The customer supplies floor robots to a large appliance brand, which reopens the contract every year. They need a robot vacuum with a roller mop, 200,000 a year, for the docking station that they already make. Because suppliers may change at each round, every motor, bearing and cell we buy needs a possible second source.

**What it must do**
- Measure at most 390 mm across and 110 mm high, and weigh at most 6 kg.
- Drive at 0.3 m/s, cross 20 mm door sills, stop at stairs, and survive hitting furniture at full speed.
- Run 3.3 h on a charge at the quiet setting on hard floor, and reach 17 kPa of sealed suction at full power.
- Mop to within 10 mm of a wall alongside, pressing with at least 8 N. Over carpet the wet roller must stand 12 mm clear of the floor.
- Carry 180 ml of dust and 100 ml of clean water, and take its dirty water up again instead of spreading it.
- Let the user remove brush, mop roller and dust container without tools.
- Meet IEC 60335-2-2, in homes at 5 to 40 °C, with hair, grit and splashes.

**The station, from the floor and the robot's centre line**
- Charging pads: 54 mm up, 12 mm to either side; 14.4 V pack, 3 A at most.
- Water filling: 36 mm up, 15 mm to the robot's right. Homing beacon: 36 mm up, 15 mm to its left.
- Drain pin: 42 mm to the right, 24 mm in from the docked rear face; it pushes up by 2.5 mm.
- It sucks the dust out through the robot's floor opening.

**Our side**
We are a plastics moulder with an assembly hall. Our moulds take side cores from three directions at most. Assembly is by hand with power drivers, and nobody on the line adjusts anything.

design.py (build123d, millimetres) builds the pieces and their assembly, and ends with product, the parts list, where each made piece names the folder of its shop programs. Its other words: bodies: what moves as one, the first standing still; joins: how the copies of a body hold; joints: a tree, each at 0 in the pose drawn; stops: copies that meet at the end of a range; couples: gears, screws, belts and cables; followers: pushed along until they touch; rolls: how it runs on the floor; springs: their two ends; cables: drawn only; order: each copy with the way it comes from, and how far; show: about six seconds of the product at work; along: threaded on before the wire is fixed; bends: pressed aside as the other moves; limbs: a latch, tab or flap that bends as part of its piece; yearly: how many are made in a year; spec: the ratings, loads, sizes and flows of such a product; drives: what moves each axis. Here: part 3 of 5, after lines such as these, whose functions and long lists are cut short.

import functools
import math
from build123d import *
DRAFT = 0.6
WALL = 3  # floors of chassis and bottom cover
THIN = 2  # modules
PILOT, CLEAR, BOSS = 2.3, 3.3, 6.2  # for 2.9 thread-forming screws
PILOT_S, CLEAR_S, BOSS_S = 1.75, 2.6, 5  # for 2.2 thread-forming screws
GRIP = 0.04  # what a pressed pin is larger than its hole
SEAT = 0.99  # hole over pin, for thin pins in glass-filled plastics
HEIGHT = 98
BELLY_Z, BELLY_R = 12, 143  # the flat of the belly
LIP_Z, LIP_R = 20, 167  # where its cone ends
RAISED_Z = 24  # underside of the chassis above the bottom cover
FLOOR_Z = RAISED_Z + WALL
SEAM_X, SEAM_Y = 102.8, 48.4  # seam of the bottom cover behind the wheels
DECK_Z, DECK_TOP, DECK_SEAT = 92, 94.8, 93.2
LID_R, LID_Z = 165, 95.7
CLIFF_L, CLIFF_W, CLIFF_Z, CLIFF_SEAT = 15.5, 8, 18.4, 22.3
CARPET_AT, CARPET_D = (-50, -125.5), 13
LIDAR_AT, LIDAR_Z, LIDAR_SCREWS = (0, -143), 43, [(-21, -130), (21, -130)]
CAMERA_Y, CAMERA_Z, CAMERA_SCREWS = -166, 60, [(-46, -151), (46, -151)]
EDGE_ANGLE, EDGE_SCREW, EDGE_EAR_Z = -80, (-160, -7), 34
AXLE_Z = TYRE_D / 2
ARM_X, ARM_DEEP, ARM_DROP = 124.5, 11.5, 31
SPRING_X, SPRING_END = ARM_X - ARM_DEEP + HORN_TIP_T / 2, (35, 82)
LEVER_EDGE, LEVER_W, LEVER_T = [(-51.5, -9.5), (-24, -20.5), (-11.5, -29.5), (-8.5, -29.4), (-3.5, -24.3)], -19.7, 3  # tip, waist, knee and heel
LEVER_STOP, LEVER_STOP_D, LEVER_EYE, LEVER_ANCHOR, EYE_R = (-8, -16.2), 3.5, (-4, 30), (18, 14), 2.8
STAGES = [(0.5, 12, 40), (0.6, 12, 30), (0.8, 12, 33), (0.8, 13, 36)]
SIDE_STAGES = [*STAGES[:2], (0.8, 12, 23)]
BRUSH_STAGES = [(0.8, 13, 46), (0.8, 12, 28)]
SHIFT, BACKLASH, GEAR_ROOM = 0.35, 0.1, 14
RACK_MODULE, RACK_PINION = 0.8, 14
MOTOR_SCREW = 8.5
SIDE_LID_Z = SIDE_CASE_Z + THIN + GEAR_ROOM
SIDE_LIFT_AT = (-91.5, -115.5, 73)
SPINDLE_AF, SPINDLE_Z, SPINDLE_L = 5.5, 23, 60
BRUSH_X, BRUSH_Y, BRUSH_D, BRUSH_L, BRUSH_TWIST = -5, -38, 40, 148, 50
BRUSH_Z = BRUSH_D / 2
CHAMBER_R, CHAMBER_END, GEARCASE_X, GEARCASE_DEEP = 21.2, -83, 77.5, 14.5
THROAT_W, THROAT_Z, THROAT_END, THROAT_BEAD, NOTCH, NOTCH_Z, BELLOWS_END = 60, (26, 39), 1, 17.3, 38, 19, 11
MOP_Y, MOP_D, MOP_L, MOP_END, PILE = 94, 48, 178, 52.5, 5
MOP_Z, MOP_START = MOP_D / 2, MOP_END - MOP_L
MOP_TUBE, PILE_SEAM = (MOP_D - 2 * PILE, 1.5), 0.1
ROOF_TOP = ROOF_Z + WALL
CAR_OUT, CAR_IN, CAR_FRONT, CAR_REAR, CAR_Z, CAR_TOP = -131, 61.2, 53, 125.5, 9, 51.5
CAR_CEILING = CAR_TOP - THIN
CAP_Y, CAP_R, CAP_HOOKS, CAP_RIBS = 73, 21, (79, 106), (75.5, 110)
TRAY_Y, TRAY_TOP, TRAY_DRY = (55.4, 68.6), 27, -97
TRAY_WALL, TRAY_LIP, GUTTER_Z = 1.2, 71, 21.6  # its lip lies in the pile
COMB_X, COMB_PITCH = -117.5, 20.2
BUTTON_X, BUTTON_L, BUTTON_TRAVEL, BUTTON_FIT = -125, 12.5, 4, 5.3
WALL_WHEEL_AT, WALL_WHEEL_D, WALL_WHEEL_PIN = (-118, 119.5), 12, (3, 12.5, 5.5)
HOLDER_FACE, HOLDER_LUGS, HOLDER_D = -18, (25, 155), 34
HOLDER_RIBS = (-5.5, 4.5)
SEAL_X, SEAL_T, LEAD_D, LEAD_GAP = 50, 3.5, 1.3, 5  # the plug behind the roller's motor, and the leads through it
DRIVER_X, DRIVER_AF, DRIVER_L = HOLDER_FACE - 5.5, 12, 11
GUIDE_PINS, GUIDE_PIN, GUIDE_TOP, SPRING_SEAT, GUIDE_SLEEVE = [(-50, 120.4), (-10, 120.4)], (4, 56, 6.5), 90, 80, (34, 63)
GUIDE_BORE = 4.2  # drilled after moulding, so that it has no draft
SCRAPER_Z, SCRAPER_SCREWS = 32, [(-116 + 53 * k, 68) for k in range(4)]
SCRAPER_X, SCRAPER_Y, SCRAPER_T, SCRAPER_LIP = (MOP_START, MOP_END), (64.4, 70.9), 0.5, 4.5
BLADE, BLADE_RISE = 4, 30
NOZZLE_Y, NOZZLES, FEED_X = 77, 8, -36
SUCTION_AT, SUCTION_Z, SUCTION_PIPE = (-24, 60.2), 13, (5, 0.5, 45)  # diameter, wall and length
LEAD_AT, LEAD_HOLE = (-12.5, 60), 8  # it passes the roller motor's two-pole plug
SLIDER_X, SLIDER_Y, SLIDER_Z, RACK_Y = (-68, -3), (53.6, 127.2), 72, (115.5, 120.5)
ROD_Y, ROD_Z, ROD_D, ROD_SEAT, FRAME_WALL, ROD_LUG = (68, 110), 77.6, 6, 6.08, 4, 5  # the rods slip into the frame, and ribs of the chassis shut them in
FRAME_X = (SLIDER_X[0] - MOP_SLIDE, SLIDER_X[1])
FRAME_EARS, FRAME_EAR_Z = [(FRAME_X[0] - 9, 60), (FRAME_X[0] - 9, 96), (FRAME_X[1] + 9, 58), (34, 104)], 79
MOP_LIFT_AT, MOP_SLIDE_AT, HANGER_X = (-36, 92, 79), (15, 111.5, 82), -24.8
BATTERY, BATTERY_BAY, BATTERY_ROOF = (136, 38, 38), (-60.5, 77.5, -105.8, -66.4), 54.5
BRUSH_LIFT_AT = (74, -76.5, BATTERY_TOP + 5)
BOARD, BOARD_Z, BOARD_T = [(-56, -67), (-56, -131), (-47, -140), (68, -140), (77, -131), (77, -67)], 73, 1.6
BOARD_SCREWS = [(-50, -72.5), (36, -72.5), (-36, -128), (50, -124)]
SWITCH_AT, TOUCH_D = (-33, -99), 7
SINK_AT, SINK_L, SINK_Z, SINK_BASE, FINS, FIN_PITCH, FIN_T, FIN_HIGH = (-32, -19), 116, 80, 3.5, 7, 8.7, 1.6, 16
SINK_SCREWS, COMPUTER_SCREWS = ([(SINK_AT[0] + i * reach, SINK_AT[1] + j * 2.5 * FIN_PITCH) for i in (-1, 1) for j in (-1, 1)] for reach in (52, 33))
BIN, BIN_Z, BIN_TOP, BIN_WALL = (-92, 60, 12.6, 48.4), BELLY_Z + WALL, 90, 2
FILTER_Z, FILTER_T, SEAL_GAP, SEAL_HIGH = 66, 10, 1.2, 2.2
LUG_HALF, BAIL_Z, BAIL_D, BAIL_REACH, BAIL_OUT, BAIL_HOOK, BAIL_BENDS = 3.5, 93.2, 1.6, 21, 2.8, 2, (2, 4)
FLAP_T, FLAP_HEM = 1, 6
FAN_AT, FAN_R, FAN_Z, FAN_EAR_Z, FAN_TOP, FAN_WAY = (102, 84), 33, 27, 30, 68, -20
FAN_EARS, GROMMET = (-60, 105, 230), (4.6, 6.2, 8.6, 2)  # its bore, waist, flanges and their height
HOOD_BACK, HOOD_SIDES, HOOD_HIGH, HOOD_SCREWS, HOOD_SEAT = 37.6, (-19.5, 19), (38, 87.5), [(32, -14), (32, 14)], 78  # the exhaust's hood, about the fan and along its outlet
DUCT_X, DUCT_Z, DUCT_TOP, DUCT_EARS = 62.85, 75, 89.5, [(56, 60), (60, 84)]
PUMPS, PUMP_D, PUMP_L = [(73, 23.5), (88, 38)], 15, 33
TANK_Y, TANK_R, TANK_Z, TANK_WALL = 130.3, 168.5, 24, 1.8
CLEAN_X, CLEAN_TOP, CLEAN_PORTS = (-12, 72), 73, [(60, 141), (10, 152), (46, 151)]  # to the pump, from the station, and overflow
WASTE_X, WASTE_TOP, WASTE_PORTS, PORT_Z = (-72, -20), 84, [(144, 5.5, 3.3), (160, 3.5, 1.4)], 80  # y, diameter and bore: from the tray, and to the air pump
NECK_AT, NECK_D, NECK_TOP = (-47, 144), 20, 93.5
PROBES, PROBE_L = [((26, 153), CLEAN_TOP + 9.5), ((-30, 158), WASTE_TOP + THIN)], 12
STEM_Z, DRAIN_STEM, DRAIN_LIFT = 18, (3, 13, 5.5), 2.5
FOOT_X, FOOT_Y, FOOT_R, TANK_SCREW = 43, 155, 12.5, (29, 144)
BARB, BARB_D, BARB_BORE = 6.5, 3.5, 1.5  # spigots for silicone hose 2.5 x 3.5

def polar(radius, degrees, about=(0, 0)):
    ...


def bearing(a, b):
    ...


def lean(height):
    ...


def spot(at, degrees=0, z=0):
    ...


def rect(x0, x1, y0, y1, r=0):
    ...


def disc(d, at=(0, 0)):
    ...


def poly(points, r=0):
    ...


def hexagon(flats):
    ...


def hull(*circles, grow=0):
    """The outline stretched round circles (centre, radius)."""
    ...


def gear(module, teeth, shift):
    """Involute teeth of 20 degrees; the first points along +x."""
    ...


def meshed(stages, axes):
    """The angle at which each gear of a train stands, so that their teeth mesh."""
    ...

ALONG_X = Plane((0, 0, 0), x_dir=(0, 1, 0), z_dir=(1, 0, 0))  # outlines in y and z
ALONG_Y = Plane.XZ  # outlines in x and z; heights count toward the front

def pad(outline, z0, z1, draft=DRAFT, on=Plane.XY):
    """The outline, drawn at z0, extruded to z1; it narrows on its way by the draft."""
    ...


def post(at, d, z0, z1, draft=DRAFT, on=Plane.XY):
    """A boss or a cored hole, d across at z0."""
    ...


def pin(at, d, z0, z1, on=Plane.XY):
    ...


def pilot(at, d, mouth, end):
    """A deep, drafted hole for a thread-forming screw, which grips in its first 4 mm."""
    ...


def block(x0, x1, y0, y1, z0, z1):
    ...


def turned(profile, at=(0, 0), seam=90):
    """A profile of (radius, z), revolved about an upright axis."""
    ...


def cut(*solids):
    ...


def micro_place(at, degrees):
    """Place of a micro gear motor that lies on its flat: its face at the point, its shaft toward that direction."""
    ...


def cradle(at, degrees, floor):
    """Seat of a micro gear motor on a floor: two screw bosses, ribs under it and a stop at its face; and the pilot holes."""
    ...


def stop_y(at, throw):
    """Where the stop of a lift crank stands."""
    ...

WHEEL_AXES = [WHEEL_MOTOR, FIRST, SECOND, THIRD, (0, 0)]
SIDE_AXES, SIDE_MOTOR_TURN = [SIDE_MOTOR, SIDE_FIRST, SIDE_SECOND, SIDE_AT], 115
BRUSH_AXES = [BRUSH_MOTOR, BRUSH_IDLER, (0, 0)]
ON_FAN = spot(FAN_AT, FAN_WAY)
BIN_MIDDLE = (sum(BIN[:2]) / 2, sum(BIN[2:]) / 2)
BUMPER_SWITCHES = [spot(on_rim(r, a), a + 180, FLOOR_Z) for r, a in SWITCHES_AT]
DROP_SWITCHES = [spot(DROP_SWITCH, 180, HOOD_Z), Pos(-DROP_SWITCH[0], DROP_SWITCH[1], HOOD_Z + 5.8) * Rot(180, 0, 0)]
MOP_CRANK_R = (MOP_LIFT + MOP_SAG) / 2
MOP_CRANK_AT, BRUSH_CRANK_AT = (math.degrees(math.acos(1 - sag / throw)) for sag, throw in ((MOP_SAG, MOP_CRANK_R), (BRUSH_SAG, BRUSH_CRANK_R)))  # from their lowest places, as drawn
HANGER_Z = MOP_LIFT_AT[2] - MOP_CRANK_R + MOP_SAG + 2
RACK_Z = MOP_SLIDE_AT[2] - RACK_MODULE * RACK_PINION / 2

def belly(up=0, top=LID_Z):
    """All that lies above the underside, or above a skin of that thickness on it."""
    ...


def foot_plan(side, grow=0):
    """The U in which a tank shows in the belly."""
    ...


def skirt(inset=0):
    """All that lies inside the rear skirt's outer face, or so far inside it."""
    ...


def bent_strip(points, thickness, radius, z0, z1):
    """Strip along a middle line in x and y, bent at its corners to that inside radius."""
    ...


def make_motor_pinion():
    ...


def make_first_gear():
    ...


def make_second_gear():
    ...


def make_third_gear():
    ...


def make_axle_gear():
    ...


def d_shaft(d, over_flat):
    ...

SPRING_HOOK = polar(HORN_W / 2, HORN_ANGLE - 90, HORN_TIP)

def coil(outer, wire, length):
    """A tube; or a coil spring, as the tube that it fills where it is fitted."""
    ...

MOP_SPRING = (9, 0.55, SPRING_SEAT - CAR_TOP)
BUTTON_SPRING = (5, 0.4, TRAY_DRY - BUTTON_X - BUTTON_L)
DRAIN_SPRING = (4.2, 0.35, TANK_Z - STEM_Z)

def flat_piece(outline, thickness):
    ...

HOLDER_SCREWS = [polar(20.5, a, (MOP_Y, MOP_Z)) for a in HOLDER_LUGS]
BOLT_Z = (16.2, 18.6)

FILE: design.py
def carriage_cores():
    """Cored from the right: the bolt's window and the hanger's slot; from the left: the screw holes and the tray's window."""
    right = [block(CAR_OUT - 5, CAR_OUT + 2.6, 58.5, 65.5, BOLT_Z[0] - 0.2, BOLT_Z[1] + 0.3), pad(rect(MOP_LIFT_AT[1] - 3.6, MOP_LIFT_AT[1] + 11, HANGER_Z - 2 * MOP_CRANK_R - 4.4, HANGER_Z, 1), HANGER_X - 1, HANGER_X + 3.5, 0, ALONG_X)]
    left = [block(CAR_IN - 2.6, CAR_IN + 5, 58.5, 65.5, TRAY_TOP - 2, TRAY_TOP + 0.3), *(pin(at, CLEAR_S, CAR_IN - 2.6, CAR_IN + 5, ALONG_X) for at in HOLDER_SCREWS)]
    return right, left


def make_mop_carriage():
    plan = [(CAR_OUT, CAR_FRONT), (CAR_IN, CAR_FRONT), (CAR_IN, 116.8), (CAR_IN - 5.9, CAR_REAR), (-111, CAR_REAR), (-111, 112), (CAR_OUT, 112)]
    room = [(CAR_OUT + THIN, CAR_FRONT + THIN), (CAR_IN - THIN, CAR_FRONT + THIN), (CAR_IN - THIN, 116.2), (CAR_IN - 6.7, CAR_REAR - 2.5), (-140, CAR_REAR - 2.5), (-140, CAP_Y - 2.2), (CAR_OUT + THIN, CAP_Y - 2.2)]
    right, left = carriage_cores()
    with BuildPart() as carriage:
        add(pad(poly(plan), CAR_Z, CAR_TOP))
        cut(pad(poly(room), CAR_Z, CAR_CEILING))
        add(pad(hull((WALL_WHEEL_AT, 4.5), ((-124, 108), 4.5), ((-110, 119), 4.5)), CAR_CEILING, CAR_TOP, 0))
        # through the top: sleeves for the guide pins; under it: bosses of scraper, suction pipe and wall wheel; on it: hanger and hose barb. None shows
        add([*(post(at, 7.3, CAR_CEILING, z) for at in GUIDE_PINS for z in GUIDE_SLEEVE), *(post(at, BOSS_S + 0.2, CAR_CEILING, SCRAPER_Z) for at in SCRAPER_SCREWS), pin(WALL_WHEEL_AT, 6.5, CAR_CEILING, CAR_CEILING - THIN),
             pad(hull((SUCTION_AT, 4.4), ((SUCTION_AT[0], CAR_FRONT + 4.5), 3.5)), CAR_CEILING, CAR_CEILING - 7),
             pad(rect(HANGER_X, HANGER_X + 2.8, MOP_LIFT_AT[1] - 6.6, MOP_LIFT_AT[1] + 14), CAR_TOP, HANGER_Z + 2.4), post((FEED_X, NOZZLE_Y), BARB_D, CAR_TOP, CAR_TOP + 8)])
        cut(*(pin(at, GUIDE_BORE, *GUIDE_SLEEVE) for at in GUIDE_PINS), *(post(at, GUIDE_PIN[0] + 1.2, GUIDE_SLEEVE[1], GUIDE_SLEEVE[1] - 0.6, 45) for at in GUIDE_PINS),
            *(core for at in SCRAPER_SCREWS for core in (pilot(at, PILOT_S, SCRAPER_Z, SCRAPER_Z + 7.5), post(at, 2.6, CAR_TOP, SCRAPER_Z + 9))),
            pin(WALL_WHEEL_AT, 3 * SEAT, 40, CAR_TOP), pin(SUCTION_AT, SUCTION_PIPE[0] + 0.15, 40, CAR_TOP),
            pin((FEED_X, NOZZLE_Y), BARB_BORE, CAR_CEILING, 70), pin(LEAD_AT, LEAD_HOLE, CAR_CEILING, CAR_TOP), *right, *left,
            *(block(-118.2, -113, y - 3.3, y + 3.3, CAR_CEILING, CAR_TOP) for y in CAP_HOOKS),
            *(block(CAR_OUT - 1, CAR_OUT + reach, MOP_Y - 7.2, MOP_Y + 7.2, z, CAR_TOP) for reach, z in ((2.2, CAR_CEILING), (8.4, CAR_CEILING + 1))))
    return carriage.part


def make_mop_end_cap():
    """It carries the roller's idle bush, and snaps under the carriage's top; its barbs slope both ways, so that a pull of some 20 N at its ribs frees it. Its z runs along the roller, from the roller's axis."""
    top, inner = CAR_CEILING - MOP_Z, CAR_OUT + 2.2
    with BuildPart() as cap:
        add(pad(disc(2 * CAP_R) + poly([(-CAP_R, 0), (CAP_R, 0), (CAP_R - 3.5, top), (-CAP_R, top)]), CAR_OUT, inner, 0))
        add([post((0, 0), 11.5, inner, inner + 7), pad(rect(-7, 7, top - 1.2, top), inner, inner + 4)])
        add([block(-7, 7, top, top + THIN + 0.2, CAR_OUT, inner), pad(rect(-7, 7, top + 1, top + THIN + 0.2), inner, inner + 6)])  # its two tongues embrace the top
        for y in CAP_HOOKS:
            add([pad(rect(y - MOP_Y - 3, y - MOP_Y + 3, top - 1.5, top), inner, -114), pad(poly([(top - 0.5, -118.7), (top + 0.8, -117.4), (top + 0.8, -116.9), (top - 0.5, -114.1)]), y - MOP_Y - 2.7, y - MOP_Y + 2.7, 0, ALONG_X)])
        add([pin((y - MOP_Y, CAR_OUT), 4, -15.5, -24, ALONG_Y) & block(-30, 30, 0, 30, CAR_OUT - 3, CAR_OUT) for y in CAP_RIBS])
        cut(pin((0, 0), 30, CAR_OUT, CAR_OUT + 0.5), pin((0, 0), 8 - GRIP, inner + 3, inner + 7), post((0, 0), 6.5, inner + 3, inner, 2))
    return cap.part


def make_cap_disc():
    return flat_piece(disc(29.6), 0.5)


def tray_window():
    """The bolt passes through it; cored from the right."""
    return block(CAR_OUT - 3, BUTTON_X, 58.5, 65.5, BOLT_Z[0] - 0.1, BOLT_Z[1] + 0.2)


def tray_room(x0, x1, floor):
    """A pocket between the tray's walls."""
    return pad(rect(x0, x1, TRAY_Y[0] + TRAY_WALL, TRAY_Y[1] - TRAY_WALL), TRAY_TOP, floor)


TRAY_X, TROUGH_X = (CAR_OUT + 2.4, CAR_IN - 2.4), TRAY_DRY + 1.4
RAIL_END = TRAY_DRY - BUTTON_FIT - 0.2


def make_mop_tray():
    """The bar in front of the roller: its lip takes the waste water off the pile, and its ribs comb it."""
    (y0, y1), (x0, x1), sill = TRAY_Y, TRAY_X, BOLT_Z[0] - 0.1
    rib = poly([(60.5, CAR_Z + 0.5), (60.5, CAR_Z - 0.3), (y1, CAR_Z - 2.5), (73.5, CAR_Z - 2.5), (73.5, CAR_Z), (TRAY_LIP + 0.3, 12), (TRAY_LIP, TRAY_TOP - 0.7), (y1 - 0.8, TRAY_TOP - 2.5), (y1 - 0.8, CAR_Z + 0.5)])
    lip = poly([(y1 - 0.8, TRAY_TOP - 4.4), (TRAY_LIP, TRAY_TOP - 0.7), (TRAY_LIP, TRAY_TOP), (y1 - 0.8, TRAY_TOP)])
    with BuildPart() as tray:
        add([pad(rect(x0, x1, y0 + 0.1, y1, 1.5), TRAY_TOP, CAR_Z), pad(lip, x0, x1, 0, ALONG_X) & pad(rect(x0 + 1.6, MOP_END + 2, y0, 80), TRAY_TOP, 0)])
        comb = pad(rib, x0, x1, 0, ALONG_X)
        add([comb & pad(rect(COMB_X + COMB_PITCH * k - 0.75, COMB_X + COMB_PITCH * k + 0.75, y1 - 0.9 if k < 2 else y0, 80), TRAY_TOP, 0) for k in range(9)])
        add(block(x1 - 1, CAR_IN - 1.4, 58.8, 65.2, TRAY_TOP - 2, TRAY_TOP))
        cut(pad(poly([(y1 - 2, TRAY_TOP - 1.7), (TRAY_LIP - 0.4, TRAY_TOP), (y1 - 2, TRAY_TOP)]), MOP_START - 0.5, MOP_END + 0.5, 0, ALONG_X))  # the lip falls toward the trough
        # the trough, the gutter's room, and under that the button's
        cut(tray_room(TROUGH_X, x1 - 1.4, CAR_Z + 1.6), tray_room(x0 + 1.4, 0, GUTTER_Z), tray_room(BUTTON_X - 0.2, TRAY_DRY + 0.1, sill), tray_window(),
            *(pad(rect(BUTTON_X - 0.3, end, y0 + TRAY_WALL + 0.04, y1 - TRAY_WALL - 0.04), CAR_Z, z) for end, z in ((BUTTON_X + BUTTON_L + BUTTON_FIT + 0.2, sill), (TRAY_DRY, sill - 1.4))))
    return tray.part


def make_tray_gutter():
    """Welded in over the button, it leads the water from the roller's outer end into the trough. Its two lugs end the button's travel."""
    y0, y1 = TRAY_Y[0] + TRAY_WALL + 0.07, TRAY_Y[1] - TRAY_WALL - 0.07
    x0, stop = TRAY_X[0] + 1.47, RAIL_END + BUTTON_TRAVEL
    with BuildPart() as gutter:
        add(pad(poly([(x0, GUTTER_Z), (TROUGH_X, GUTTER_Z), (TROUGH_X, GUTTER_Z + 1.1), (x0, GUTTER_Z + 2.2)]), -y0, -y1, 0, ALONG_Y))
        add([block(stop, TRAY_DRY - 0.1, y, y + 2, GUTTER_Z - 2.5, GUTTER_Z) for y in (y0 + 0.4, y1 - 2.4)])
    return gutter.part


def make_release_button():
    """Its bolt holds the tray in the carriage. Its spring lies between the two rails."""
    y0, y1, x1, top = TRAY_Y[0] + TRAY_WALL + 0.35, TRAY_Y[1] - TRAY_WALL - 0.35, BUTTON_X + BUTTON_L, GUTTER_Z - 0.25
    with BuildPart() as button:
        add([pad(rect(BUTTON_X, x1, y0, y1, 1.5), BOLT_Z[0], CAR_Z + 1), pad(rect(BUTTON_X - 0.05, RAIL_END, y0, y1), BOLT_Z[0], top), block(CAR_OUT + 0.7, BUTTON_X + 1, 58.8, 65.2, *BOLT_Z)])
        cut(pad(rect(BUTTON_X + 1.6, x1 - 1.8, y0 + 1.6, y1 - 1.6, 0.5), top, CAR_Z + 2.8), pad(rect(x1 - 0.05, TRAY_DRY, y0 + 2.25, y1 - 2.25), top, BOLT_Z[0]))
    return button.part

def make_scraper():
    """Its blade wrings the whole length of the pile; the water runs down it, and drips from its lip into the tray."""
    lip, top = SCRAPER_Y[0] + SCRAPER_T / 2, SCRAPER_Z - SCRAPER_T / 2
    with BuildPart() as scraper:
        add(ALONG_X.location * bent_strip([(lip, SCRAPER_Z - SCRAPER_LIP), (lip, top), (SCRAPER_Y[1], top), polar(BLADE, BLADE_RISE, (SCRAPER_Y[1], top))], SCRAPER_T, SCRAPER_T, *SCRAPER_X))
        cut(*(pin(at, CLEAR_S, SCRAPER_Z - 1, SCRAPER_Z) for at in SCRAPER_SCREWS))
    return scraper.part


def make_suction_pipe():
    """It dips into the tray; its strainer is rinsed when the tray is out."""
    return coil(*SUCTION_PIPE)


def make_nozzle_bar():
    """A channel with eight nozzles, welded under the carriage's top."""
    nozzles = [(COMB_X + COMB_PITCH * (k + 0.5), NOZZLE_Y) for k in range(NOZZLES)]
    x0, x1 = nozzles[0][0] - 3.5, nozzles[-1][0] + 3.5
    with BuildPart() as bar:
        add(pad(rect(x0, x1, NOZZLE_Y - 3.5, NOZZLE_Y + 3.5, 2.5), CAR_CEILING, CAR_CEILING - 4.5))
        cut(pad(rect(x0 + 1.6, x1 - 1.6, NOZZLE_Y - 1.9, NOZZLE_Y + 1.9, 1), CAR_CEILING, CAR_CEILING - 3), *(pin(at, 1, CAR_CEILING - 5, CAR_CEILING) for at in nozzles))
    return bar.part


def make_wall_wheel():
    with BuildPart() as wheel:
        add(turned([(1.65, 0), (WALL_WHEEL_D / 2 - 0.6, 0), (WALL_WHEEL_D / 2, 0.6), (WALL_WHEEL_D / 2, 3.4), (WALL_WHEEL_D / 2 - 0.6, 4), (1.65, 4)]))
    return wheel.part


# the roller's parts have z along the robot's x
def make_mop_motor_holder():
    """The gear motor lies in it, and the roller slides over it."""
    foot = CAR_IN - THIN - 0.3
    lugs = [(y - MOP_Y, z - MOP_Z) for y, z in HOLDER_SCREWS]
    with BuildPart() as holder:
        add([post((0, 0), HOLDER_D, foot, HOLDER_FACE - 2.5), *(pad(rect(y - 0.7, y + 0.7, -HOLDER_D / 2 - 0.6, -10), foot, MOP_END + 0.7) for y in HOLDER_RIBS), *(pad(hull((at, 2.5), ((at[0] * 0.75, at[1] * 0.75), 1.8)), foot, MOP_END + 0.7) for at in lugs)])
        cut(post((0, 0), 30, foot, HOLDER_FACE), pin((0, 0), 16.1, HOLDER_FACE - 3, 0), *(pin(polar(11, a), CLEAR, HOLDER_FACE - 3, 0) for a in (45, 225)), *(pin(at, PILOT_S, MOP_END, foot) for at in lugs),
            pad(rect(-LEAD_GAP / 2 - 1.5, LEAD_GAP / 2 + 1.5, 10, 20), foot, SEAL_X + SEAL_T + 0.5))
    return holder.part


def make_motor_seal():
    """It plugs the holder behind the motor, and grips the two leads."""
    with BuildPart() as plug:
        add(turned([(0, 0), (14.8, 0), (15.25, 1), (15.25, SEAL_T - 0.6), (14.8, SEAL_T), (0, SEAL_T)]))
        cut(*(pin((way * LEAD_GAP / 2, 0), LEAD_D - 0.1, 0, SEAL_T) for way in (-1, 1)))
    return plug.part


def make_mop_tube():
    return coil(*MOP_TUBE, MOP_L)


def make_mop_pile():
    """Dense nylon pile, wound round the tube and bonded."""
    with BuildPart() as pile:
        add(coil(MOP_D, PILE, MOP_L))
        cut(block(0, MOP_D, -PILE_SEAM / 2, PILE_SEAM / 2, 0, MOP_L))
    return pile.part


MOP_BORE = MOP_TUBE[0] / 2 - MOP_TUBE[1] - GRIP


def make_mop_drive_hub():
    """Its socket slides on to the hexagon on the motor's shaft."""
    socket = hexagon(DRIVER_AF + 0.3)
    with BuildPart() as hub:
        add(turned([(0, 0), (MOP_BORE - 0.5, 0), (MOP_BORE, -0.5), (MOP_BORE, -3), (MOP_BORE - 0.1, -11), (MOP_BORE - 1.9, -11), (MOP_BORE - 2, -THIN), (9.6, -THIN), (9.5, -11), (0, -11)]))
        cut(pad(socket, -THIN, -10, -DRAFT), pad(hexagon(DRIVER_AF + 0.3 + 2 * lean(8)), -10, -11, -35))
    return hub.part


def make_mop_idle_hub():
    with BuildPart() as hub:
        add(turned([(0, -0.2), (1.95, -0.2), (1.95, 3.9), (2.9, 3.9), (2.9, 5.2), (MOP_BORE - 2, 5.2), (MOP_BORE - 1.9, 0), (MOP_BORE, 0), (MOP_BORE, 3), (MOP_BORE - 0.1, 7.2), (0, 7.2)]))
    return hub.part


def rod_bores(x0, x1, d):
    return [pin((y, ROD_Z), d, x0, x1, ALONG_X) for y in ROD_Y]


def make_mop_slider():
    """It runs on the two rods, and carries the rack, the guide pins of the carriage and the lift motor."""
    (x0, x1), (y0, y1), top = SLIDER_X, SLIDER_Y, SLIDER_Z + THIN
    seat, pilots = cradle(MOP_LIFT_AT, 0, top)
    pitch, slope = math.pi * RACK_MODULE, math.tan(math.radians(20))
    half = lambda z: pitch / 4 - BACKLASH * RACK_MODULE / 2 - (z - RACK_Z) * slope
    root, tip = RACK_Z - 1.25 * RACK_MODULE, RACK_Z + RACK_MODULE
    teeth = [(MOP_SLIDE_AT[0] + pitch * (k + 0.5) + way * half(z), z) for k in range(-2, 24) for way, z in ((-1, root), (-1, tip), (1, tip), (1, root))]
    rack, (x, y, _) = [(x1 - 3, SLIDER_Z), (x1 - 3, root), *teeth, (teeth[-1][0], SLIDER_Z)], MOP_LIFT_AT
    with BuildPart() as slider:
        add(pad(poly([(x0, y0), (x1, y0), (x1, y1), (GUIDE_PINS[0][0] - 7, y1), (x0, ROD_Y[1] + ROD_LUG)]), SLIDER_Z, top, 0))
        add([*(pad(rect(u, u + 4, v - ROD_LUG, v + ROD_LUG), top, ROD_Z + ROD_LUG) for u in (x0, x1 - 4) for v in ROD_Y), *seat,
             pad(rect(x1 - 2.8, x1 - 0.2, ROD_Y[0], GUIDE_PINS[1][1]), top, SPRING_SEAT + 2), pad(hull(*((at, 1.1) for at in GUIDE_PINS)), top, SPRING_SEAT + 2),
             *(post(at, d, z0, z1) for at in GUIDE_PINS for d, z0, z1 in ((13.4, top, SPRING_SEAT + 2.4), (8.8, SPRING_SEAT + 2.4, GUIDE_TOP))),
             pad(poly(rack), -RACK_Y[0], -RACK_Y[1], 0, ALONG_Y) & pad(rect(x0, 100, *RACK_Y), SLIDER_Z, GUIDE_TOP)])
        cut(*rod_bores(x0, x1, ROD_D + 0.2), *pilots, *(post(at, MOP_SPRING[0] + 0.9, SLIDER_Z, SPRING_SEAT) for at in GUIDE_PINS), *(pin(at, 4 - GRIP, SPRING_SEAT + 2.5, GUIDE_TOP) for at in GUIDE_PINS),
            *(post(at, 4.3, SPRING_SEAT, SPRING_SEAT + 2.5, 2) for at in GUIDE_PINS), pin((FEED_X, NOZZLE_Y), 7.5, SLIDER_Z, top), pin(SUCTION_AT, 9, SLIDER_Z, top), pin(LEAD_AT, LEAD_HOLE, SLIDER_Z, top),
            pad(rect(x + 1.5, HANGER_X, stop_y(MOP_LIFT_AT, MOP_CRANK_R), y + 14.7) + rect(HANGER_X - 0.7, HANGER_X + 6.3, y - 7.4, y + 14.7), SLIDER_Z, top, 0))  # this window's front edge is the crank's stop
    return slider.part


def make_slide_frame():
    """Its end walls hold the rods and stop the slider; its shelf carries the slide motor."""
    (x0, x1), top, front, rear, high = FRAME_X, ROOF_TOP + THIN, SEAM_Y + 1.4, ROD_Y[1] + ROD_LUG, ROD_Z + ROD_LUG
    seat, pilots = cradle(MOP_SLIDE_AT, 90, top)
    (x, y, _), cup = MOP_SLIDE_AT, FRAME_EARS[3]
    with BuildPart() as frame:
        add([pad(rect(x1 + 1, cup[0] + 6, y - 28, y - 4.5) + rect(x - 7, cup[0] + 6, y - 28, y + 2.5), ROOF_TOP, top, 0), pad(rect(x0 - 1, x1 + 1, front + 0.1, front + 3), ROOF_TOP, FRAME_EAR_Z + 2.5),
             *(block(u, u + FRAME_WALL, front, rear, ROOF_TOP, top + 0.8) for u in (x0 - FRAME_WALL, x1))])
        add([*(pad(rect(u, u + FRAME_WALL, front, rear), top + 0.8, high) for u in (x0 - FRAME_WALL, x1)), *seat, post(cup, 10.8, top, FRAME_EAR_Z + 2.5)])
        add([pad(hull(((u, v), 3.8), ((u - math.copysign(3.5, u), v), 4.5)), FRAME_EAR_Z, FRAME_EAR_Z + 2.5, 0) for u, v in FRAME_EARS[:3]])
        cut(*rod_bores(x0 - FRAME_WALL - 1, x1 + FRAME_WALL + 1, ROD_SEAT), *pilots, post(cup, BOSS + 0.7, ROOF_TOP, FRAME_EAR_Z), *(pin(at, CLEAR, FRAME_EAR_Z, GUIDE_TOP) for at in FRAME_EARS))
    return frame.part


ROD_L = FRAME_X[1] - FRAME_X[0] + 2 * FRAME_WALL


def make_guide_rod():
    with BuildPart() as rod:
        Cylinder(ROD_D / 2, ROD_L, align=(Align.CENTER, Align.CENTER, Align.MIN))
    return rod.part


def make_rack_pinion():
    with BuildPart() as wheel:
        add([pad(gear(RACK_MODULE, RACK_PINION, 0), 4.2, 8.7, 0), pin((0, 0), 6.5, 1.8, 4.2)])
        cut(pad(d_shaft(3 - GRIP, 2.5 - GRIP), 1, 10, 0))
    return wheel.part


# ======== bin, air and water, none of which shows
def bin_plan(inset=0):
    return rect(BIN[0] + inset, BIN[1] - inset, BIN[2] + inset, BIN[3] - inset, 5 - inset)


def bin_ports(reach=5):
    """Cored from the front: the inlet, through which the station also empties the bin; from the left: the outlet."""
    return pad(rect(BRUSH_X - THROAT_W / 2, BRUSH_X + THROAT_W / 2, *THROAT_Z, 1), reach - BIN[2], -BIN[2] - 3, 0, ALONG_Y), pad(rect(18, 43, DUCT_Z + 2, DUCT_TOP - 2, 1), BIN[1] + reach, BIN[1] - 2.5, 0, ALONG_X)


def bail_holes(reach=1):
    """Cored from the right and from the left."""
    return [pin((BIN_MIDDLE[1], BAIL_Z), BAIL_D + 0.2, x + way * reach, x - way * 2.5, ALONG_X) for x, way in zip(BIN[:2], (-1, 1))]


def bin_lugs(grow=0):
    return [rect(x + way * grow, x - way * (BIN_WALL + grow), BIN_MIDDLE[1] - LUG_HALF - grow, BIN_MIDDLE[1] + LUG_HALF + grow) for x, way in zip(BIN[:2], (-1, 1))]


def make_dust_bin():
    with BuildPart() as box:
        add(pad(bin_plan(), BIN_TOP, BIN_Z))
        chamfer(box.edges().group_by(Axis.Z)[0], 1.4)  # it leads the bin past the gaskets
        add([pad(lug, BIN_TOP, LID_Z - 0.3) for lug in bin_lugs()])
        cut(pad(bin_plan(BIN_WALL), BIN_TOP, BIN_Z + BIN_WALL), *bin_ports(), *bail_holes())
        add([pad(rect(x - 1.15, x + 1.15, y - 2, y + 2), BIN_Z + 1, FILTER_Z) for x in (-75, -45, 40) for y in (BIN[2] + 3.1, BIN[3] - 3.1)])  # the filter rests on these
    return box.part


def bail_corners():
    (x0, x1), y = BIN[:2], BIN_MIDDLE[1]
    return [(x0 + BAIL_HOOK, y), (x0 - BAIL_OUT, y), (x0 - BAIL_OUT, y - BAIL_REACH), (x1 + BAIL_OUT, y - BAIL_REACH), (x1 + BAIL_OUT, y), (x1 - BAIL_HOOK, y)]


def make_bin_bail():
    """The bin is lifted and carried by it; folded down, it leaves the lid free."""
    with BuildPart() as bail:
        with BuildLine() as path:
            FilletPolyline(*bail_corners(), radius=[*BAIL_BENDS, *BAIL_BENDS[::-1]])
        with BuildSketch(Plane(path.line @ 0, z_dir=path.line % 0)):
            Circle(BAIL_D / 2)
        sweep(path=path.line)
    return bail.part


def make_bin_flap():
    """Bonded along its hem, it hangs in the bin's inlet and holds the dirt back; the fan bends it in, and the station out."""
    tongue, hem = THROAT_W / 2 - 0.4, THROAT_W / 2 + 3
    return flat_piece(poly([(-tongue, THROAT_Z[0] - THROAT_Z[1] + 0.4), (tongue, THROAT_Z[0] - THROAT_Z[1] + 0.4), (tongue, 0), (hem, 0), (hem, FLAP_HEM), (-hem, FLAP_HEM), (-hem, 0), (-tongue, 0)], 0.8), FLAP_T)


def make_bin_lid():
    with BuildPart() as lid:
        add([pad(bin_plan(), BIN_TOP, DECK_Z, 0), pad(bin_plan(BIN_WALL + SEAL_GAP), BIN_TOP, BIN_TOP - SEAL_HIGH, 0), pad(rect(-36, 4, 29.5, 31.5), DECK_Z, LID_Z - 0.5)])  # the rib is its grip
        cut(pad(bin_plan(BIN_WALL + SEAL_GAP + 1.2), BIN_TOP - 3, BIN_TOP, 0), *(pad(lug, BIN_TOP, DECK_Z, 0) for lug in bin_lugs(0.4)))
        add([post((x, y), 3, BIN_TOP, FILTER_Z + FILTER_T) for x in (BIN[0] + 7.5, BIN[1] - 7.5) for y in (BIN[2] + 6.2, BIN[3] - 6.2)])  # they hold the filter down
    return lid.part


def make_lid_seal():
    """A band round the lid's lip: it seals, and its grip holds the lid."""
    return flat_piece(bin_plan(BIN_WALL - 0.2) - bin_plan(BIN_WALL + SEAL_GAP + 0.1), SEAL_HIGH)


def make_inlet_gasket():
    return flat_piece(rect(BRUSH_X - NOTCH + 0.5, BRUSH_X + NOTCH - 0.5, NOTCH_Z + 0.2, 45.8, 1) - rect(BRUSH_X - THROAT_W / 2 - 1, BRUSH_X + THROAT_W / 2 + 1, THROAT_Z[0] - 1, THROAT_Z[1] + 1, 1), 3)


def duct_plan(inset=0, mouth=0):
    return poly([(DUCT_X + mouth, 16 + inset), (88 - inset * 0.7, 16 + inset), (96 - inset, 40), (110 - inset, 66), (FAN_AT[0], FAN_AT[1]), (84.5 + inset, 86), (76 + inset, 56), (72 + inset * 0.6, 45 - inset), (DUCT_X + mouth, 45 - inset)]) + disc(38 - 2 * inset, FAN_AT)


def make_fan_duct():
    with BuildPart() as duct:
        add(pad(duct_plan(), DUCT_TOP, DUCT_Z))
        add([post(FAN_AT, 34, DUCT_Z, FAN_TOP + 2.8), *(pad(hull((at, 3.8), ((84, at[1] - 6), 4.5)), FRAME_EAR_Z, FRAME_EAR_Z + 2.5, 0) for at in DUCT_EARS)])
        cut(pad(duct_plan(1.8, -3), DUCT_TOP, DUCT_Z + 1.8), post(FAN_AT, 26, DUCT_Z + 2, FAN_TOP), *(pin(at, CLEAR, DUCT_Z, DUCT_TOP) for at in DUCT_EARS))
    return duct.part


def make_duct_lid():
    with BuildPart() as lid:
        add([pad(duct_plan(), DUCT_TOP, DUCT_TOP + 1.8, 0), pad(duct_plan(2), DUCT_TOP, DUCT_TOP - 1.2, 0)])
        cut(pad(duct_plan(3.4, -3), DUCT_TOP - 2, DUCT_TOP, 0))
    return lid.part


def make_duct_gasket():
    return flat_piece(rect(14, 47, DUCT_Z - 2, DUCT_TOP + 2, 1) - rect(18, 43, DUCT_Z + 2, DUCT_TOP - 2, 1), 4)


def make_fan_gasket():
    return flat_piece(disc(40) - disc(25), 4)


def make_exhaust_gasket():
    return flat_piece(rect(-17, 17, -13, 13, 1) - rect(-13, 13, -9, 9, 1), 3)


def hood_pins(top=HOOD_SEAT + 3):
    """Cored from above."""
    return [pin(at, CLEAR, HOOD_SEAT - 0.5, top) for at in HOOD_SCREWS]


def make_exhaust_hood():
    """It hangs from the deck, and spreads the fan's jet through the silencer over the skirt's slots. Its x runs along the outlet, from the fan's axis."""
    def box(inset):
        return pad(rect(HOOD_SIDES[0] + inset, HOOD_SIDES[1] - inset, HOOD_HIGH[0] + inset, HOOD_HIGH[1] - inset, 4 - inset), HOOD_BACK + inset, 85, -DRAFT, ALONG_X)

    with BuildPart() as hood:
        add(box(0) & ON_FAN.inverse() * skirt(2.5))
        cut(box(THIN), pad(rect(-13, 13, 47, 65, 1), HOOD_BACK, HOOD_BACK + THIN, 0, ALONG_X))
        add(pad(rect(HOOD_SCREWS[0][1] - 4, HOOD_SCREWS[1][1] + 4, HOOD_SEAT, HOOD_SEAT + 2.5), HOOD_BACK, HOOD_SCREWS[0][0] - 4, on=ALONG_X))
        cut(*hood_pins())
    return hood.part


def make_silencer():
    """Open-cell foam across the hood."""
    high = HOOD_HIGH[1] - HOOD_HIGH[0] - 2 * THIN + 1
    return flat_piece(rect(-21, 21, -high / 2, high / 2, 1), 4)


def make_fan_grommet():
    bore, waist, flange, high = GROMMET
    with BuildPart() as grommet:
        add(turned([(bore / 2, -high), (flange / 2, -high), (flange / 2, 0), (waist / 2, 0), (waist / 2, 3), (flange / 2, 3), (flange / 2, 3 + high), (bore / 2, 3 + high)]))
    return grommet.part


def make_pump_cradle():
    with BuildPart() as cup:
        add(post((0, 0), PUMP_D + 4.7, 16, 0))
        cut(pin((0, 0), PUMP_D - 0.4, THIN, 16))
    return cup.part


def tank_plan(span, inset=0):
    return disc(2 * (TANK_R - inset)) & rect(span[0] + inset, span[1] - inset, TANK_Y + inset, 180)


def tank(span, top, side, sole):
    """A cup whose foot shows in the belly; one screw holds it. sole is what lies above the foot's underside."""
    screw = (side * TANK_SCREW[0], TANK_SCREW[1])
    with BuildPart() as cup:
        add([pad(tank_plan(span), top, TANK_Z), pad(foot_plan(side), TANK_Z, BELLY_Z) & sole])
        cut(pad(tank_plan(span, TANK_WALL), top, TANK_Z + TANK_WALL))
        add(post(screw, BOSS + 0.2, TANK_Z + 1, TANK_Z + 9.5))
        cut(pin(screw, PILOT, TANK_Z, TANK_Z + 7.5))
    return cup.part


def make_clean_tank():
    with BuildPart() as cup:
        add(tank(CLEAN_X, CLEAN_TOP, 1, belly()))
        cut(pad(disc(2 * (FOOT_R - TANK_WALL), (FOOT_X, FOOT_Y)) & disc(2 * (LIP_R - TANK_WALL)), TANK_Z + TANK_WALL, BELLY_Z) & belly(TANK_WALL))  # the sump
    return cup.part


DRAIN_AT = (0.8 - FOOT_X, FOOT_Y - 3)


def waste_bores():
    """Cored from the left."""
    return [post((y, PORT_Z), bore + 0.1, WASTE_X[1] + BARB, WASTE_X[1] - 2.5, on=ALONG_X) for y, _, bore in WASTE_PORTS]


def make_waste_tank():
    with BuildPart() as cup:
        add([tank(WASTE_X, WASTE_TOP, -1, block(-90, 0, 0, 180, LIP_Z, HEIGHT)), post(DRAIN_AT, 18.4, LIP_Z, 16.5, 3), *(post((y, PORT_Z), d, WASTE_X[1] - 0.5, WASTE_X[1] + BARB, on=ALONG_X) for y, d, _ in WASTE_PORTS)])
        # the drain's mouth, with three ports round the ring that holds the valve's spring and ends its lift
        cut(post(DRAIN_AT, 15.2, 16.5, TANK_Z), *waste_bores())
        add(post(DRAIN_AT, 6.8, TANK_Z, STEM_Z + DRAIN_LIFT))
        cut(post(DRAIN_AT, DRAIN_SPRING[0] + 0.45, STEM_Z + DRAIN_LIFT, TANK_Z), pin(DRAIN_AT, DRAIN_STEM[0] + 0.2, TANK_Z, TANK_Z + TANK_WALL),
            *(spot(DRAIN_AT, 120 * k + 50) * pad((disc(12) - disc(7.2)) & poly([(1.2, 0), (8, -8), (8, 8)]), TANK_Z, TANK_Z + TANK_WALL, 0) for k in range(3)))
    return cup.part


def make_drain_valve():
    """A silicone disc on a sprung stem, whose rim is pressed on to the floor; the station's pin lifts it."""
    deep, bore = STEM_Z + DRAIN_STEM[1] - TANK_Z - TANK_WALL, DRAIN_STEM[0] / 2 - 0.15
    with BuildPart() as valve:
        add(turned([(0, deep), (bore, deep), (bore, 0.5), (6.2, 0.5), (6.5, -0.2), (7.5, -0.2), (7.5, 2), (3.3, 3), (3, deep + 1.6), (0, deep + 1.6)]))
    return valve.part


def tank_lid(span, top):
    """Welded on."""
    with BuildPart() as lid:
        add([pad(tank_plan(span), top, top + THIN, 0), pad(tank_plan(span, 2), top, top - 1.6, 0)])
        cut(pad(tank_plan(span, 3.4), top - 3, top, 0))
    return lid.part


def make_clean_tank_lid():
    """The first of its three hose barbs goes on inside the tank. The level probe stands on a tower."""
    top, (probe, seat) = CLEAN_TOP, PROBES[0]
    with BuildPart() as lid:
        add([tank_lid(CLEAN_X, top), *(post(at, BARB_D, top + THIN, top + BARB) for at in CLEAN_PORTS), post(CLEAN_PORTS[0], BARB_D, top, top - 6), post(probe, 12, top + THIN, seat)])
        cut(*(post(at, BARB_BORE + 0.1, top - 6, top + BARB) for at in CLEAN_PORTS), post(probe, 8.3, top, seat))
    return lid.part


def make_waste_tank_lid():
    """Its baffle keeps the inflow from the air port and the level probe; the tank is brushed out and rinsed through its neck."""
    top, between = WASTE_TOP, (WASTE_PORTS[0][0] + WASTE_PORTS[1][0]) / 2
    with BuildPart() as lid:
        add([tank_lid(WASTE_X, top), post(NECK_AT, NECK_D, top + THIN, NECK_TOP), pad(rect(WASTE_X[1] - 17, WASTE_X[1] - 2.3, between - 0.8, between + 0.8), top, top - 9)])
        cut(post(NECK_AT, NECK_D - 3.8, NECK_TOP, top), pin(PROBES[1][0], 8.1, top, top + THIN))
    return lid.part


def make_tank_cap():
    r = NECK_D / 2
    with BuildPart() as cap:
        add(turned([(0, -0.4), (r - 3.6, -0.4), (r - 3.5, -4.5), (r - 2.2, -4.5), (r - 1.65, -3.5), (r - 1.6, 0), (r + 1, 0), (r + 1, 1.3), (0, 1.3)]))
        add(pad(rect(-5, 5, -r - 6, -r + 1, 2), 1.3, 2.1, 0))  # its tab lies on the deck
    return cap.part


def sink_section():
    """Corners in y and z about the middle of the flat face."""
    fins = [(k - (FINS - 1) / 2) * FIN_PITCH for k in range(FINS)]
    comb = [(y + way * FIN_T / 2, -SINK_BASE - deep) for y in fins for way, deep in ((-1, 0), (-1, FIN_HIGH), (1, FIN_HIGH), (1, 0))]
    return [(comb[0][0], 0), *comb[1:-1], (comb[-1][0], 0)]


def make_heat_sink():
    """It carries the vision computer, and hangs from the deck above the brush."""
    here = lambda at: (at[0] - SINK_AT[0], at[1] - SINK_AT[1])
    with BuildPart() as sink:
        add(pad(poly(sink_section()), -SINK_L / 2, SINK_L / 2, 0, ALONG_X))
        cut(*(pin(here(at), CLEAR, -SINK_BASE, 0) for at in SINK_SCREWS), *(pin(here(at), 3, -SINK_BASE, 0) for at in COMPUTER_SCREWS))
    return sink.part


def make_main_board():
    with BuildPart() as board:
        add(pad(poly(BOARD), 0, BOARD_T, 0))
        cut(*(pin(at, 3.2, 0, BOARD_T) for at in BOARD_SCREWS))
    return board.part


# ======== bought parts
def pan_screw(d, length, head, high, point):
    with BuildPart() as screw:
        add(turned([(0, high), (head * 0.33, high), (head / 2, high * 0.55), (head / 2, 0), (d / 2, 0), (d / 2, point - length), (0.3 if point > 1 else d * 0.39, -length), (0, -length)]))
        cut(*(Rot(0, 0, a) * block(-head * 0.26, head * 0.26, -head * 0.06, head * 0.06, high * 0.45, high) for a in (0, 90)))
    return screw.part


@functools.cache
def tapping_screw(d, length):
    return pan_screw(d, length, round(1.9 * d, 1), round(0.83 * d, 1), 0.8 * d)


@functools.cache
def machine_screw(d, length):
    """ISO 7045."""
    return pan_screw(d, length, {2.5: 5, 3: 5.6}[d], {2.5: 2.1, 3: 2.4}[d], 0.12 * d)


@functools.cache
def dowel(d, length):
    """ISO 2338."""
    with BuildPart() as part:
        Cylinder(d / 2, length, align=(Align.CENTER, Align.CENTER, Align.MIN))
        chamfer(part.edges().filter_by(GeomType.CIRCLE), d / 10)
    return part.part


@functools.cache
def ring(bore, outside, width):
    """A bearing's ring, a bush, or with no bore a disc magnet."""
    with BuildPart() as part:
        Cylinder(outside / 2, width, align=(Align.CENTER, Align.CENTER, Align.MIN))
        if bore:
            Hole(bore / 2)
    return part.part


def can_motor(d, length, boss, boss_high, shaft, screws, encoder=False):
    """A brushed motor: its face on z = 0, its can below."""
    with BuildPart() as motor:
        add(turned([(0, boss_high), (boss / 2, boss_high), (boss / 2, 0), (d / 2 - 0.8, 0), (d / 2, -0.8), (d / 2, 4 - length), (d / 2 - 0.5, 4 - length), (d / 2 - 0.5, -length), (4, -length), (4, -length - 2), (0, -length - 2)]))
        add([block(x - 0.2, x + 0.2, -1.3, 1.3, -length - 3, -length) for x in (-9, 9)])
        if encoder:
            add([pin((0, 0), 22, -length - 2, -length - 3), pin((0, 0), 10, -length - 3, -length - 5.3)])
        cut(pin((0, 0), shaft + 0.04, -3, boss_high), *(pin((x, 0), 2.5, -3.5, 0) for x in (-screws, screws)))
    return motor.part


def motor_shaft(d, length):
    with BuildPart() as shaft:
        add(turned([(0, -2.9), (d / 2, -2.9), (d / 2, length - 0.2), (d / 2 - 0.2, length), (0, length)]))
    return shaft.part


def make_wheel_motor():
    return can_motor(32, 20, 7, 1.6, 2, MOTOR_SCREW, encoder=True)


def make_side_brush_motor():
    return can_motor(32, 20, 7, 1.6, 2, MOTOR_SCREW)


def make_brush_motor():
    return can_motor(27.7, 37.8, 10, 2, 2.3, 8)


def make_micro_motor():
    """N20 with its gearbox and encoder."""
    with BuildPart() as motor:
        add([block(-6, 6, -5, 5, -9, 0), pin((0, 0), 4, 0, 0.8), pad(disc(12) & rect(-7, 7, -5, 5), -9, -24, 0), pin((0, 0), 5, -24, -26), block(-6, 6, -5, 5, -27, -26), pin((0, 0), 7.6, -27, -31)])
        cut(pin((0, 0), 3.06, -4.6, 1))
    return motor.part


def make_micro_shaft():
    with BuildPart() as shaft:
        add([pin((0, 0), 3, -4.5, 1), pad(d_shaft(3, 2.5), 1, 10, 0)])
    return shaft.part


def make_mop_motor():
    with BuildPart() as motor:
        add(turned([(0, 2), (8, 2), (8, 0), (14, 0), (14, -27), (13.85, -27), (13.85, -65), (4, -65), (4, -67), (0, -67)]))
        cut(pin((0, 0), 6.06, -8, 2), *(pin(polar(11, 45 + 90 * k), 3, -5, 0) for k in range(4)))
    return motor.part


def make_mop_shaft():
    with BuildPart() as shaft:
        add([pin((0, 0), 6, -7.9, 4), pad(d_shaft(6, 5.5), 4, 16, 0)])
    return shaft.part


def make_mop_driver():
    """Its set screw bears on the shaft's flat."""
    with BuildPart() as driver:
        add(pad(hexagon(DRIVER_AF), 0, DRIVER_L, 0))
        chamfer(driver.edges().group_by(Axis.Z)[-1], 0.6)
        cut(pin((0, 0), 6.03, 0, DRIVER_L), pin((0, DRIVER_L / 2), 3, 0, -DRIVER_AF, ALONG_Y))
    return driver.part


def make_set_screw():
    """ISO 4026 M3 x 3."""
    with BuildPart() as screw:
        add(turned([(0, 0), (1.5, 0), (1.5, -2.6), (1.1, -3), (0, -3)]))
        cut(pad(hexagon(1.5), 0, -1.2, 0))
    return screw.part


def make_strainer():
    with BuildPart() as cap:
        add(pin((0, 0), SUCTION_PIPE[0] + 0.7, -1.6, 5))
        cut(pin((0, 0), SUCTION_PIPE[0] - GRIP, -1.25, 5))
    return cap.part


def make_level_probe():
    with BuildPart() as probe:
        add([pin((0, 0), 10, 0, 1.5), pin((0, 0), 8, 0, -THIN), *(pin((x, 0), 1.2, -THIN, -PROBE_L) for x in (-2.2, 2.2))])
    return probe.part


def make_main_switch():
    with BuildPart() as switch:
        add([block(-4.5, 4.5, -4.5, 4.5, 0, 9), block(-1.6, 1.6, -1.6, 1.6, 9, 15), pin((0, 0), 10, 15, 20)])
    return switch.part


def make_touch_spring():
    return coil(TOUCH_D, 0.4, DECK_TOP + 1.2 - BOARD_Z - BOARD_T)


def make_spindle():
    """A hexagon standoff, M3 at both ends."""
    with BuildPart() as spindle:
        add(pad(hexagon(SPINDLE_AF), 0, SPINDLE_L, 0))
        cut(pin((0, 0), 3, 0, 8), pin((0, 0), 3, SPINDLE_L - 8, SPINDLE_L))
    return spindle.part


def make_fan():
    """Brushless blower: air comes in at the top and leaves along +x."""
    with BuildPart() as fan:
        add([turned([(0, FAN_Z), (19, FAN_Z), (19, 43), (FAN_R - 2, 43), (FAN_R, 45), (FAN_R, FAN_TOP - 2), (FAN_R - 2, FAN_TOP), (0, FAN_TOP)]), block(0, FAN_R + 2.5, -16, 16, 44, FAN_TOP - 0.5),
             *(pad(hull(((0, 0), 7), (polar(FAN_R + 6, a - FAN_WAY), 5)), FAN_EAR_Z, FAN_EAR_Z + 3, 0) for a in FAN_EARS)])
        cut(pin((0, 0), 2 * FAN_R - 4, 46, FAN_TOP - 2), pin((0, 0), 25, 60, FAN_TOP), block(0, 40, -13, 13, 47, 65), pin((0, 0), 4.06, 36, 47), *(pin(polar(FAN_R + 6, a - FAN_WAY), GROMMET[1], 0, 40) for a in FAN_EARS))
    return fan.part


def make_impeller():
    with BuildPart() as impeller:
        add([pin((0, 0), 4, 36.1, 53), turned([(0, 52), (24, 52), (24, 53.2), (8, 54), (3, 60), (0, 60)])])
        add([Rot(0, 0, 40 * k) * spot((10, 0), 50) * block(0, 16, -0.4, 0.4, 53, 62) for k in range(9)])
        add(pin((0, 0), 48, 62, 63) - pin((0, 0), 24, 62, 63))
    return impeller.part


def make_battery():
    """Eight 18650 cells, 4S2P, with their protection circuit in shrink film."""
    length, wide, high = BATTERY
    with BuildPart() as pack:
        add(pad(rect(-wide / 2, wide / 2, 0, high, 9), -length / 2, length / 2, 0, ALONG_X))
    return pack.part


def make_filter():
    x0, x1, y0, y1 = BIN
    inset = BIN_WALL + lean(BIN_TOP - FILTER_Z) - 0.02  # its foam edge is drawn as squeezed
    with BuildPart() as frame:
        add(pad(bin_plan(inset), 0, FILTER_T, 0))
        cut(*(block(x, x + 2.4, y0 + 7, y1 - 7, 1 - 2 * (k % 2), FILTER_T + 1 - 2 * (k % 2)) for k in range(44) if (x := x0 + 9 + 3 * k) < x1 - 8))
        add(block(BIN_MIDDLE[0] - 10, BIN_MIDDLE[0] + 10, y0 + 5, y0 + 6, FILTER_T, FILTER_T + 11))  # pull tab
    return frame.part


def make_pump():
    with BuildPart() as pump:
        add([pin((0, 0), PUMP_D, 0, PUMP_L), *(pin((x, 0), BARB_D, PUMP_L, PUMP_L + 5) for x in (-3.5, 3.5))])
    return pump.part


def make_lidar():
    ears = [(x - LIDAR_AT[0], y - LIDAR_AT[1]) for x, y in LIDAR_SCREWS]
    with BuildPart() as lidar:
        add([pad(hull(((0, 0), 19), *((at, 4) for at in ears)), 0, THIN, 0), turned([(0, THIN), (19, THIN), (19, 5), (16.5, 5), (16.5, 14), (15, 15.5), (0, 15.5)])])
        cut(*(pin(at, CLEAR, 0, THIN) for at in ears))
    return lidar.part


def make_camera():
    """Colour camera between two structured-light lasers, behind one glass."""
    with BuildPart() as camera:
        add([pad(rect(-41, 41, CAMERA_Z, CAMERA_Z + 21, 3), -CAMERA_Y, 148, 0, ALONG_Y), *(pad(hull((at, 3.6), ((at[0] * 0.8, at[1] - 1), 3.6)), CAMERA_Z + 20, CAMERA_Z + 23, 0) for at in CAMERA_SCREWS)])
        cut(*(pin(at, CLEAR, 0, HEIGHT) for at in CAMERA_SCREWS), *(pin((x, CAMERA_Z + 10.5), d, -CAMERA_Y, -CAMERA_Y - 0.5, ALONG_Y) for x, d in ((-28, 6), (0, 9), (28, 6))))
    return camera.part


def make_vision_computer():
    """Processor and thermal pad below its board; memory, radio and sockets above."""
    holes = [(x - SINK_AT[0], y - SINK_AT[1]) for x, y in COMPUTER_SCREWS]
    with BuildPart() as computer:
        add([pad(rect(-37, 37, -26, 26, 3), 2, 3.2, 0), block(-12, 12, -12, 12, 0, 2), *(pin(at, 5.5, 0, 2) for at in holes), block(-22, 16, -13, 16, 3.2, 5.6),
             block(-16, -4, -26, -21, 3.2, 7), block(4, 22, -26, -21, 3.2, 5.2), block(-28, -20, -26, -21, 3.2, 7), pin((-27, -15), 2, 3.2, 4.5)])
        cut(*(pin(at, CLEAR, 0, 4) for at in holes))
    return computer.part


def make_edge_sensor():
    here = Rot(0, 0, EDGE_ANGLE)
    with BuildPart() as sensor:
        add([here * block(-14, 14, -166, -159, FLOOR_Z, 62), here * pad(rect(-20, 20, 36, 62, 2), 165.5, 168, 0, ALONG_Y), pad(hull((EDGE_SCREW, 3.6), ((-161.5, -16), 3.2)), EDGE_EAR_Z, EDGE_EAR_Z + THIN, 0)])
        cut(pin(EDGE_SCREW, CLEAR, 0, HEIGHT))
    return sensor.part


def make_cliff_sensor():
    """Its socket stands up through the floor."""
    with BuildPart() as sensor:
        add([pad(rect(-CLIFF_L / 2, CLIFF_L / 2, -CLIFF_W / 2, CLIFF_W / 2, 1), CLIFF_Z, CLIFF_SEAT, 0), pad(rect(-CLIFF_L / 2 - 1.4, CLIFF_L / 2 + 1.4, -CLIFF_W / 2 - 1.2, CLIFF_W / 2 + 1.2, 1.5), CLIFF_SEAT, RAISED_Z - 0.05, 0),
             block(-3.4, 3.4, -2.2, 2.2, CLIFF_SEAT, FLOOR_Z + 1)])
        cut(*(block(x - 2.2, x + 2.2, -2.4, 2.4, 0, CLIFF_Z + 0.4) for x in (-2.7, 2.7)))
    return sensor.part


def make_carpet_sensor():
    """Its socket stands up through the floor."""
    with BuildPart() as sensor:
        add([pin((0, 0), CARPET_D, -7, 0), block(-3, 3, -2, 2, 0, WALL + 1)])
    return sensor.part


def make_aerial():
    return flat_piece(rect(-12, 12, -5, 5, 1), 0.6)


def make_speaker():
    with BuildPart() as speaker:
        add(turned([(0, 0), (14, 0), (14, 5), (12.5, 5), (5, 3.5), (0, 4)]))
    return speaker.part


def switch_root():
    return block(-5.6, -5.2, 1.8, 5.3, 1.3, 4.5)


def make_switch():
    """Subminiature microswitch, 13 x 6; its lever lies at +y."""
    with BuildPart() as switch:
        add([block(-6.4, 6.4, -1.5, 5, 0, 5.8), *(block(x - 0.6, x + 0.6, -5, -1.5, 2.65, 3.15) for x in (-5.08, 0, 5.08))])
        cut(*(pin((x, 0), 2, 0, 5.8) for x in (-3.25, 3.25)), switch_root())
    return switch.part


def make_switch_lever():
    with BuildPart() as lever:
        add([switch_root(), spot((-5.4, 5.15), 12.5) * block(0, 10.8, -0.12, 0.12, 1.3, 4.5)])
    return lever.part


# ======== places of the copies; side is 1 on the left and -1 on the right
SIDES = {1: "left", -1: "right"}
DOWN, UP, LEFT, RIGHT, FRONT, REAR = (0, 0, -1), (0, 0, 1), (1, 0, 0), (-1, 0, 0), (0, -1, 0), (0, 1, 0)


def facing(at, way):
    return Location(Plane(at, z_dir=way))

def across(x, at, way=1, degrees=0):
    """On an axis along x through (y, z), pointing that way, with its own x turned so far from the robot's y."""
    return Location(Plane((x, *at), x_dir=(0, *polar(1, degrees)), z_dir=(way, 0, 0)))


def arm_point(side, at, out=0):
    return side * (ARM_X + out), at[0], AXLE_Z + at[1]


def on_arm(side, at=(0, 0), out=0, way=1, degrees=0):
    x, y, z = arm_point(side, at, out)
    return across(x, (y, z), side * way, degrees)


def in_arm(side, k):
    """The k-th gear of a wheel's train."""
    return on_arm(side, WHEEL_AXES[k], -THIN, -1, meshed(STAGES, WHEEL_AXES)[k])


def hanging(at, z, degrees=0):
    return Location(Plane((*at, z), x_dir=(*polar(1, degrees), 0), z_dir=DOWN))


def in_side_case(k):
    return hanging(SIDE_AXES[k], SIDE_LID_Z, meshed(SIDE_STAGES, SIDE_AXES)[k])


def on_brush(x, at=(0, 0), way=1, degrees=0):
    return across(x, (BRUSH_Y + at[0], BRUSH_Z + at[1]), way, degrees)


def in_gearcase(k):
    return on_brush(GEARCASE_X, BRUSH_AXES[k], 1, meshed(BRUSH_STAGES, BRUSH_AXES)[k])


def on_mop(x, at=(0, 0), way=1):
    return across(x, (MOP_Y + at[0], MOP_Z + at[1]), way)


def between(a, b):
    return facing(a, Vector(b) - Vector(a))


def wheel_spring_ends(side):
    return (side * SPRING_X, SPRING_HOOK[0] + 0.5, AXLE_Z + SPRING_HOOK[1]), (side * SPRING_X, SPRING_END[0] - 0.15, SPRING_END[1])


def lever_spring_ends(side):
    """Its hooks go through the lever's eye and the lid's."""
    return [arm_point(side, polar(EYE_R + 1, bearing(a, b), a), out) for a, b, out in ((LEVER_EYE, LEVER_ANCHOR, LEVER_W), (LEVER_ANCHOR, LEVER_EYE, -ARM_DEEP - THIN / 2))]


MICRO = [(SIDE_LIFT_AT, 180), (BRUSH_LIFT_AT, 0), (MOP_LIFT_AT, 0), (MOP_SLIDE_AT, 90)]
MICRO_SHAFTS = [micro_place(*motor) * Rot(0, 0, turn) for motor, turn in zip(MICRO, (0, 180 + BRUSH_CRANK_AT, 180 + MOP_CRANK_AT, 90))]
BUTTON_SPRING_ENDS = [(x, sum(TRAY_Y) / 2, BOLT_Z[0] + BUTTON_SPRING[0] / 2) for x in (BUTTON_X + BUTTON_L, TRAY_DRY)]
FLAP_AT = Pos(BRUSH_X, BIN[2] + BIN_WALL + lean(BIN_TOP - THROAT_Z[1]), THROAT_Z[1]) * Rot(90 + DRAFT, 0, 0) * Pos(0, 0, -FLAP_T)
SPINDLE_TURN, FIN_TURN = meshed(SIDE_STAGES, SIDE_AXES)[-1], -8
BATTERY_AT = ((BATTERY_BAY[0] + BATTERY_BAY[1]) / 2, (BATTERY_BAY[2] + BATTERY_BAY[3]) / 2, BATTERY_ROOF - BATTERY[2])
SWITCHES = BUMPER_SWITCHES + DROP_SWITCHES

if __name__ == "__main__":
    screw, small_screw = tapping_screw(2.9, 9.5), tapping_screw(2.2, 6.5)
    shafts = {d: motor_shaft(d, length) for d, length in ((2, 6.5), (2.3, 12))}
    motor_pinion, first_gear, second_gear, third_gear, axle_gear = make_motor_pinion(), make_first_gear(), make_second_gear(), make_third_gear(), make_axle_gear()
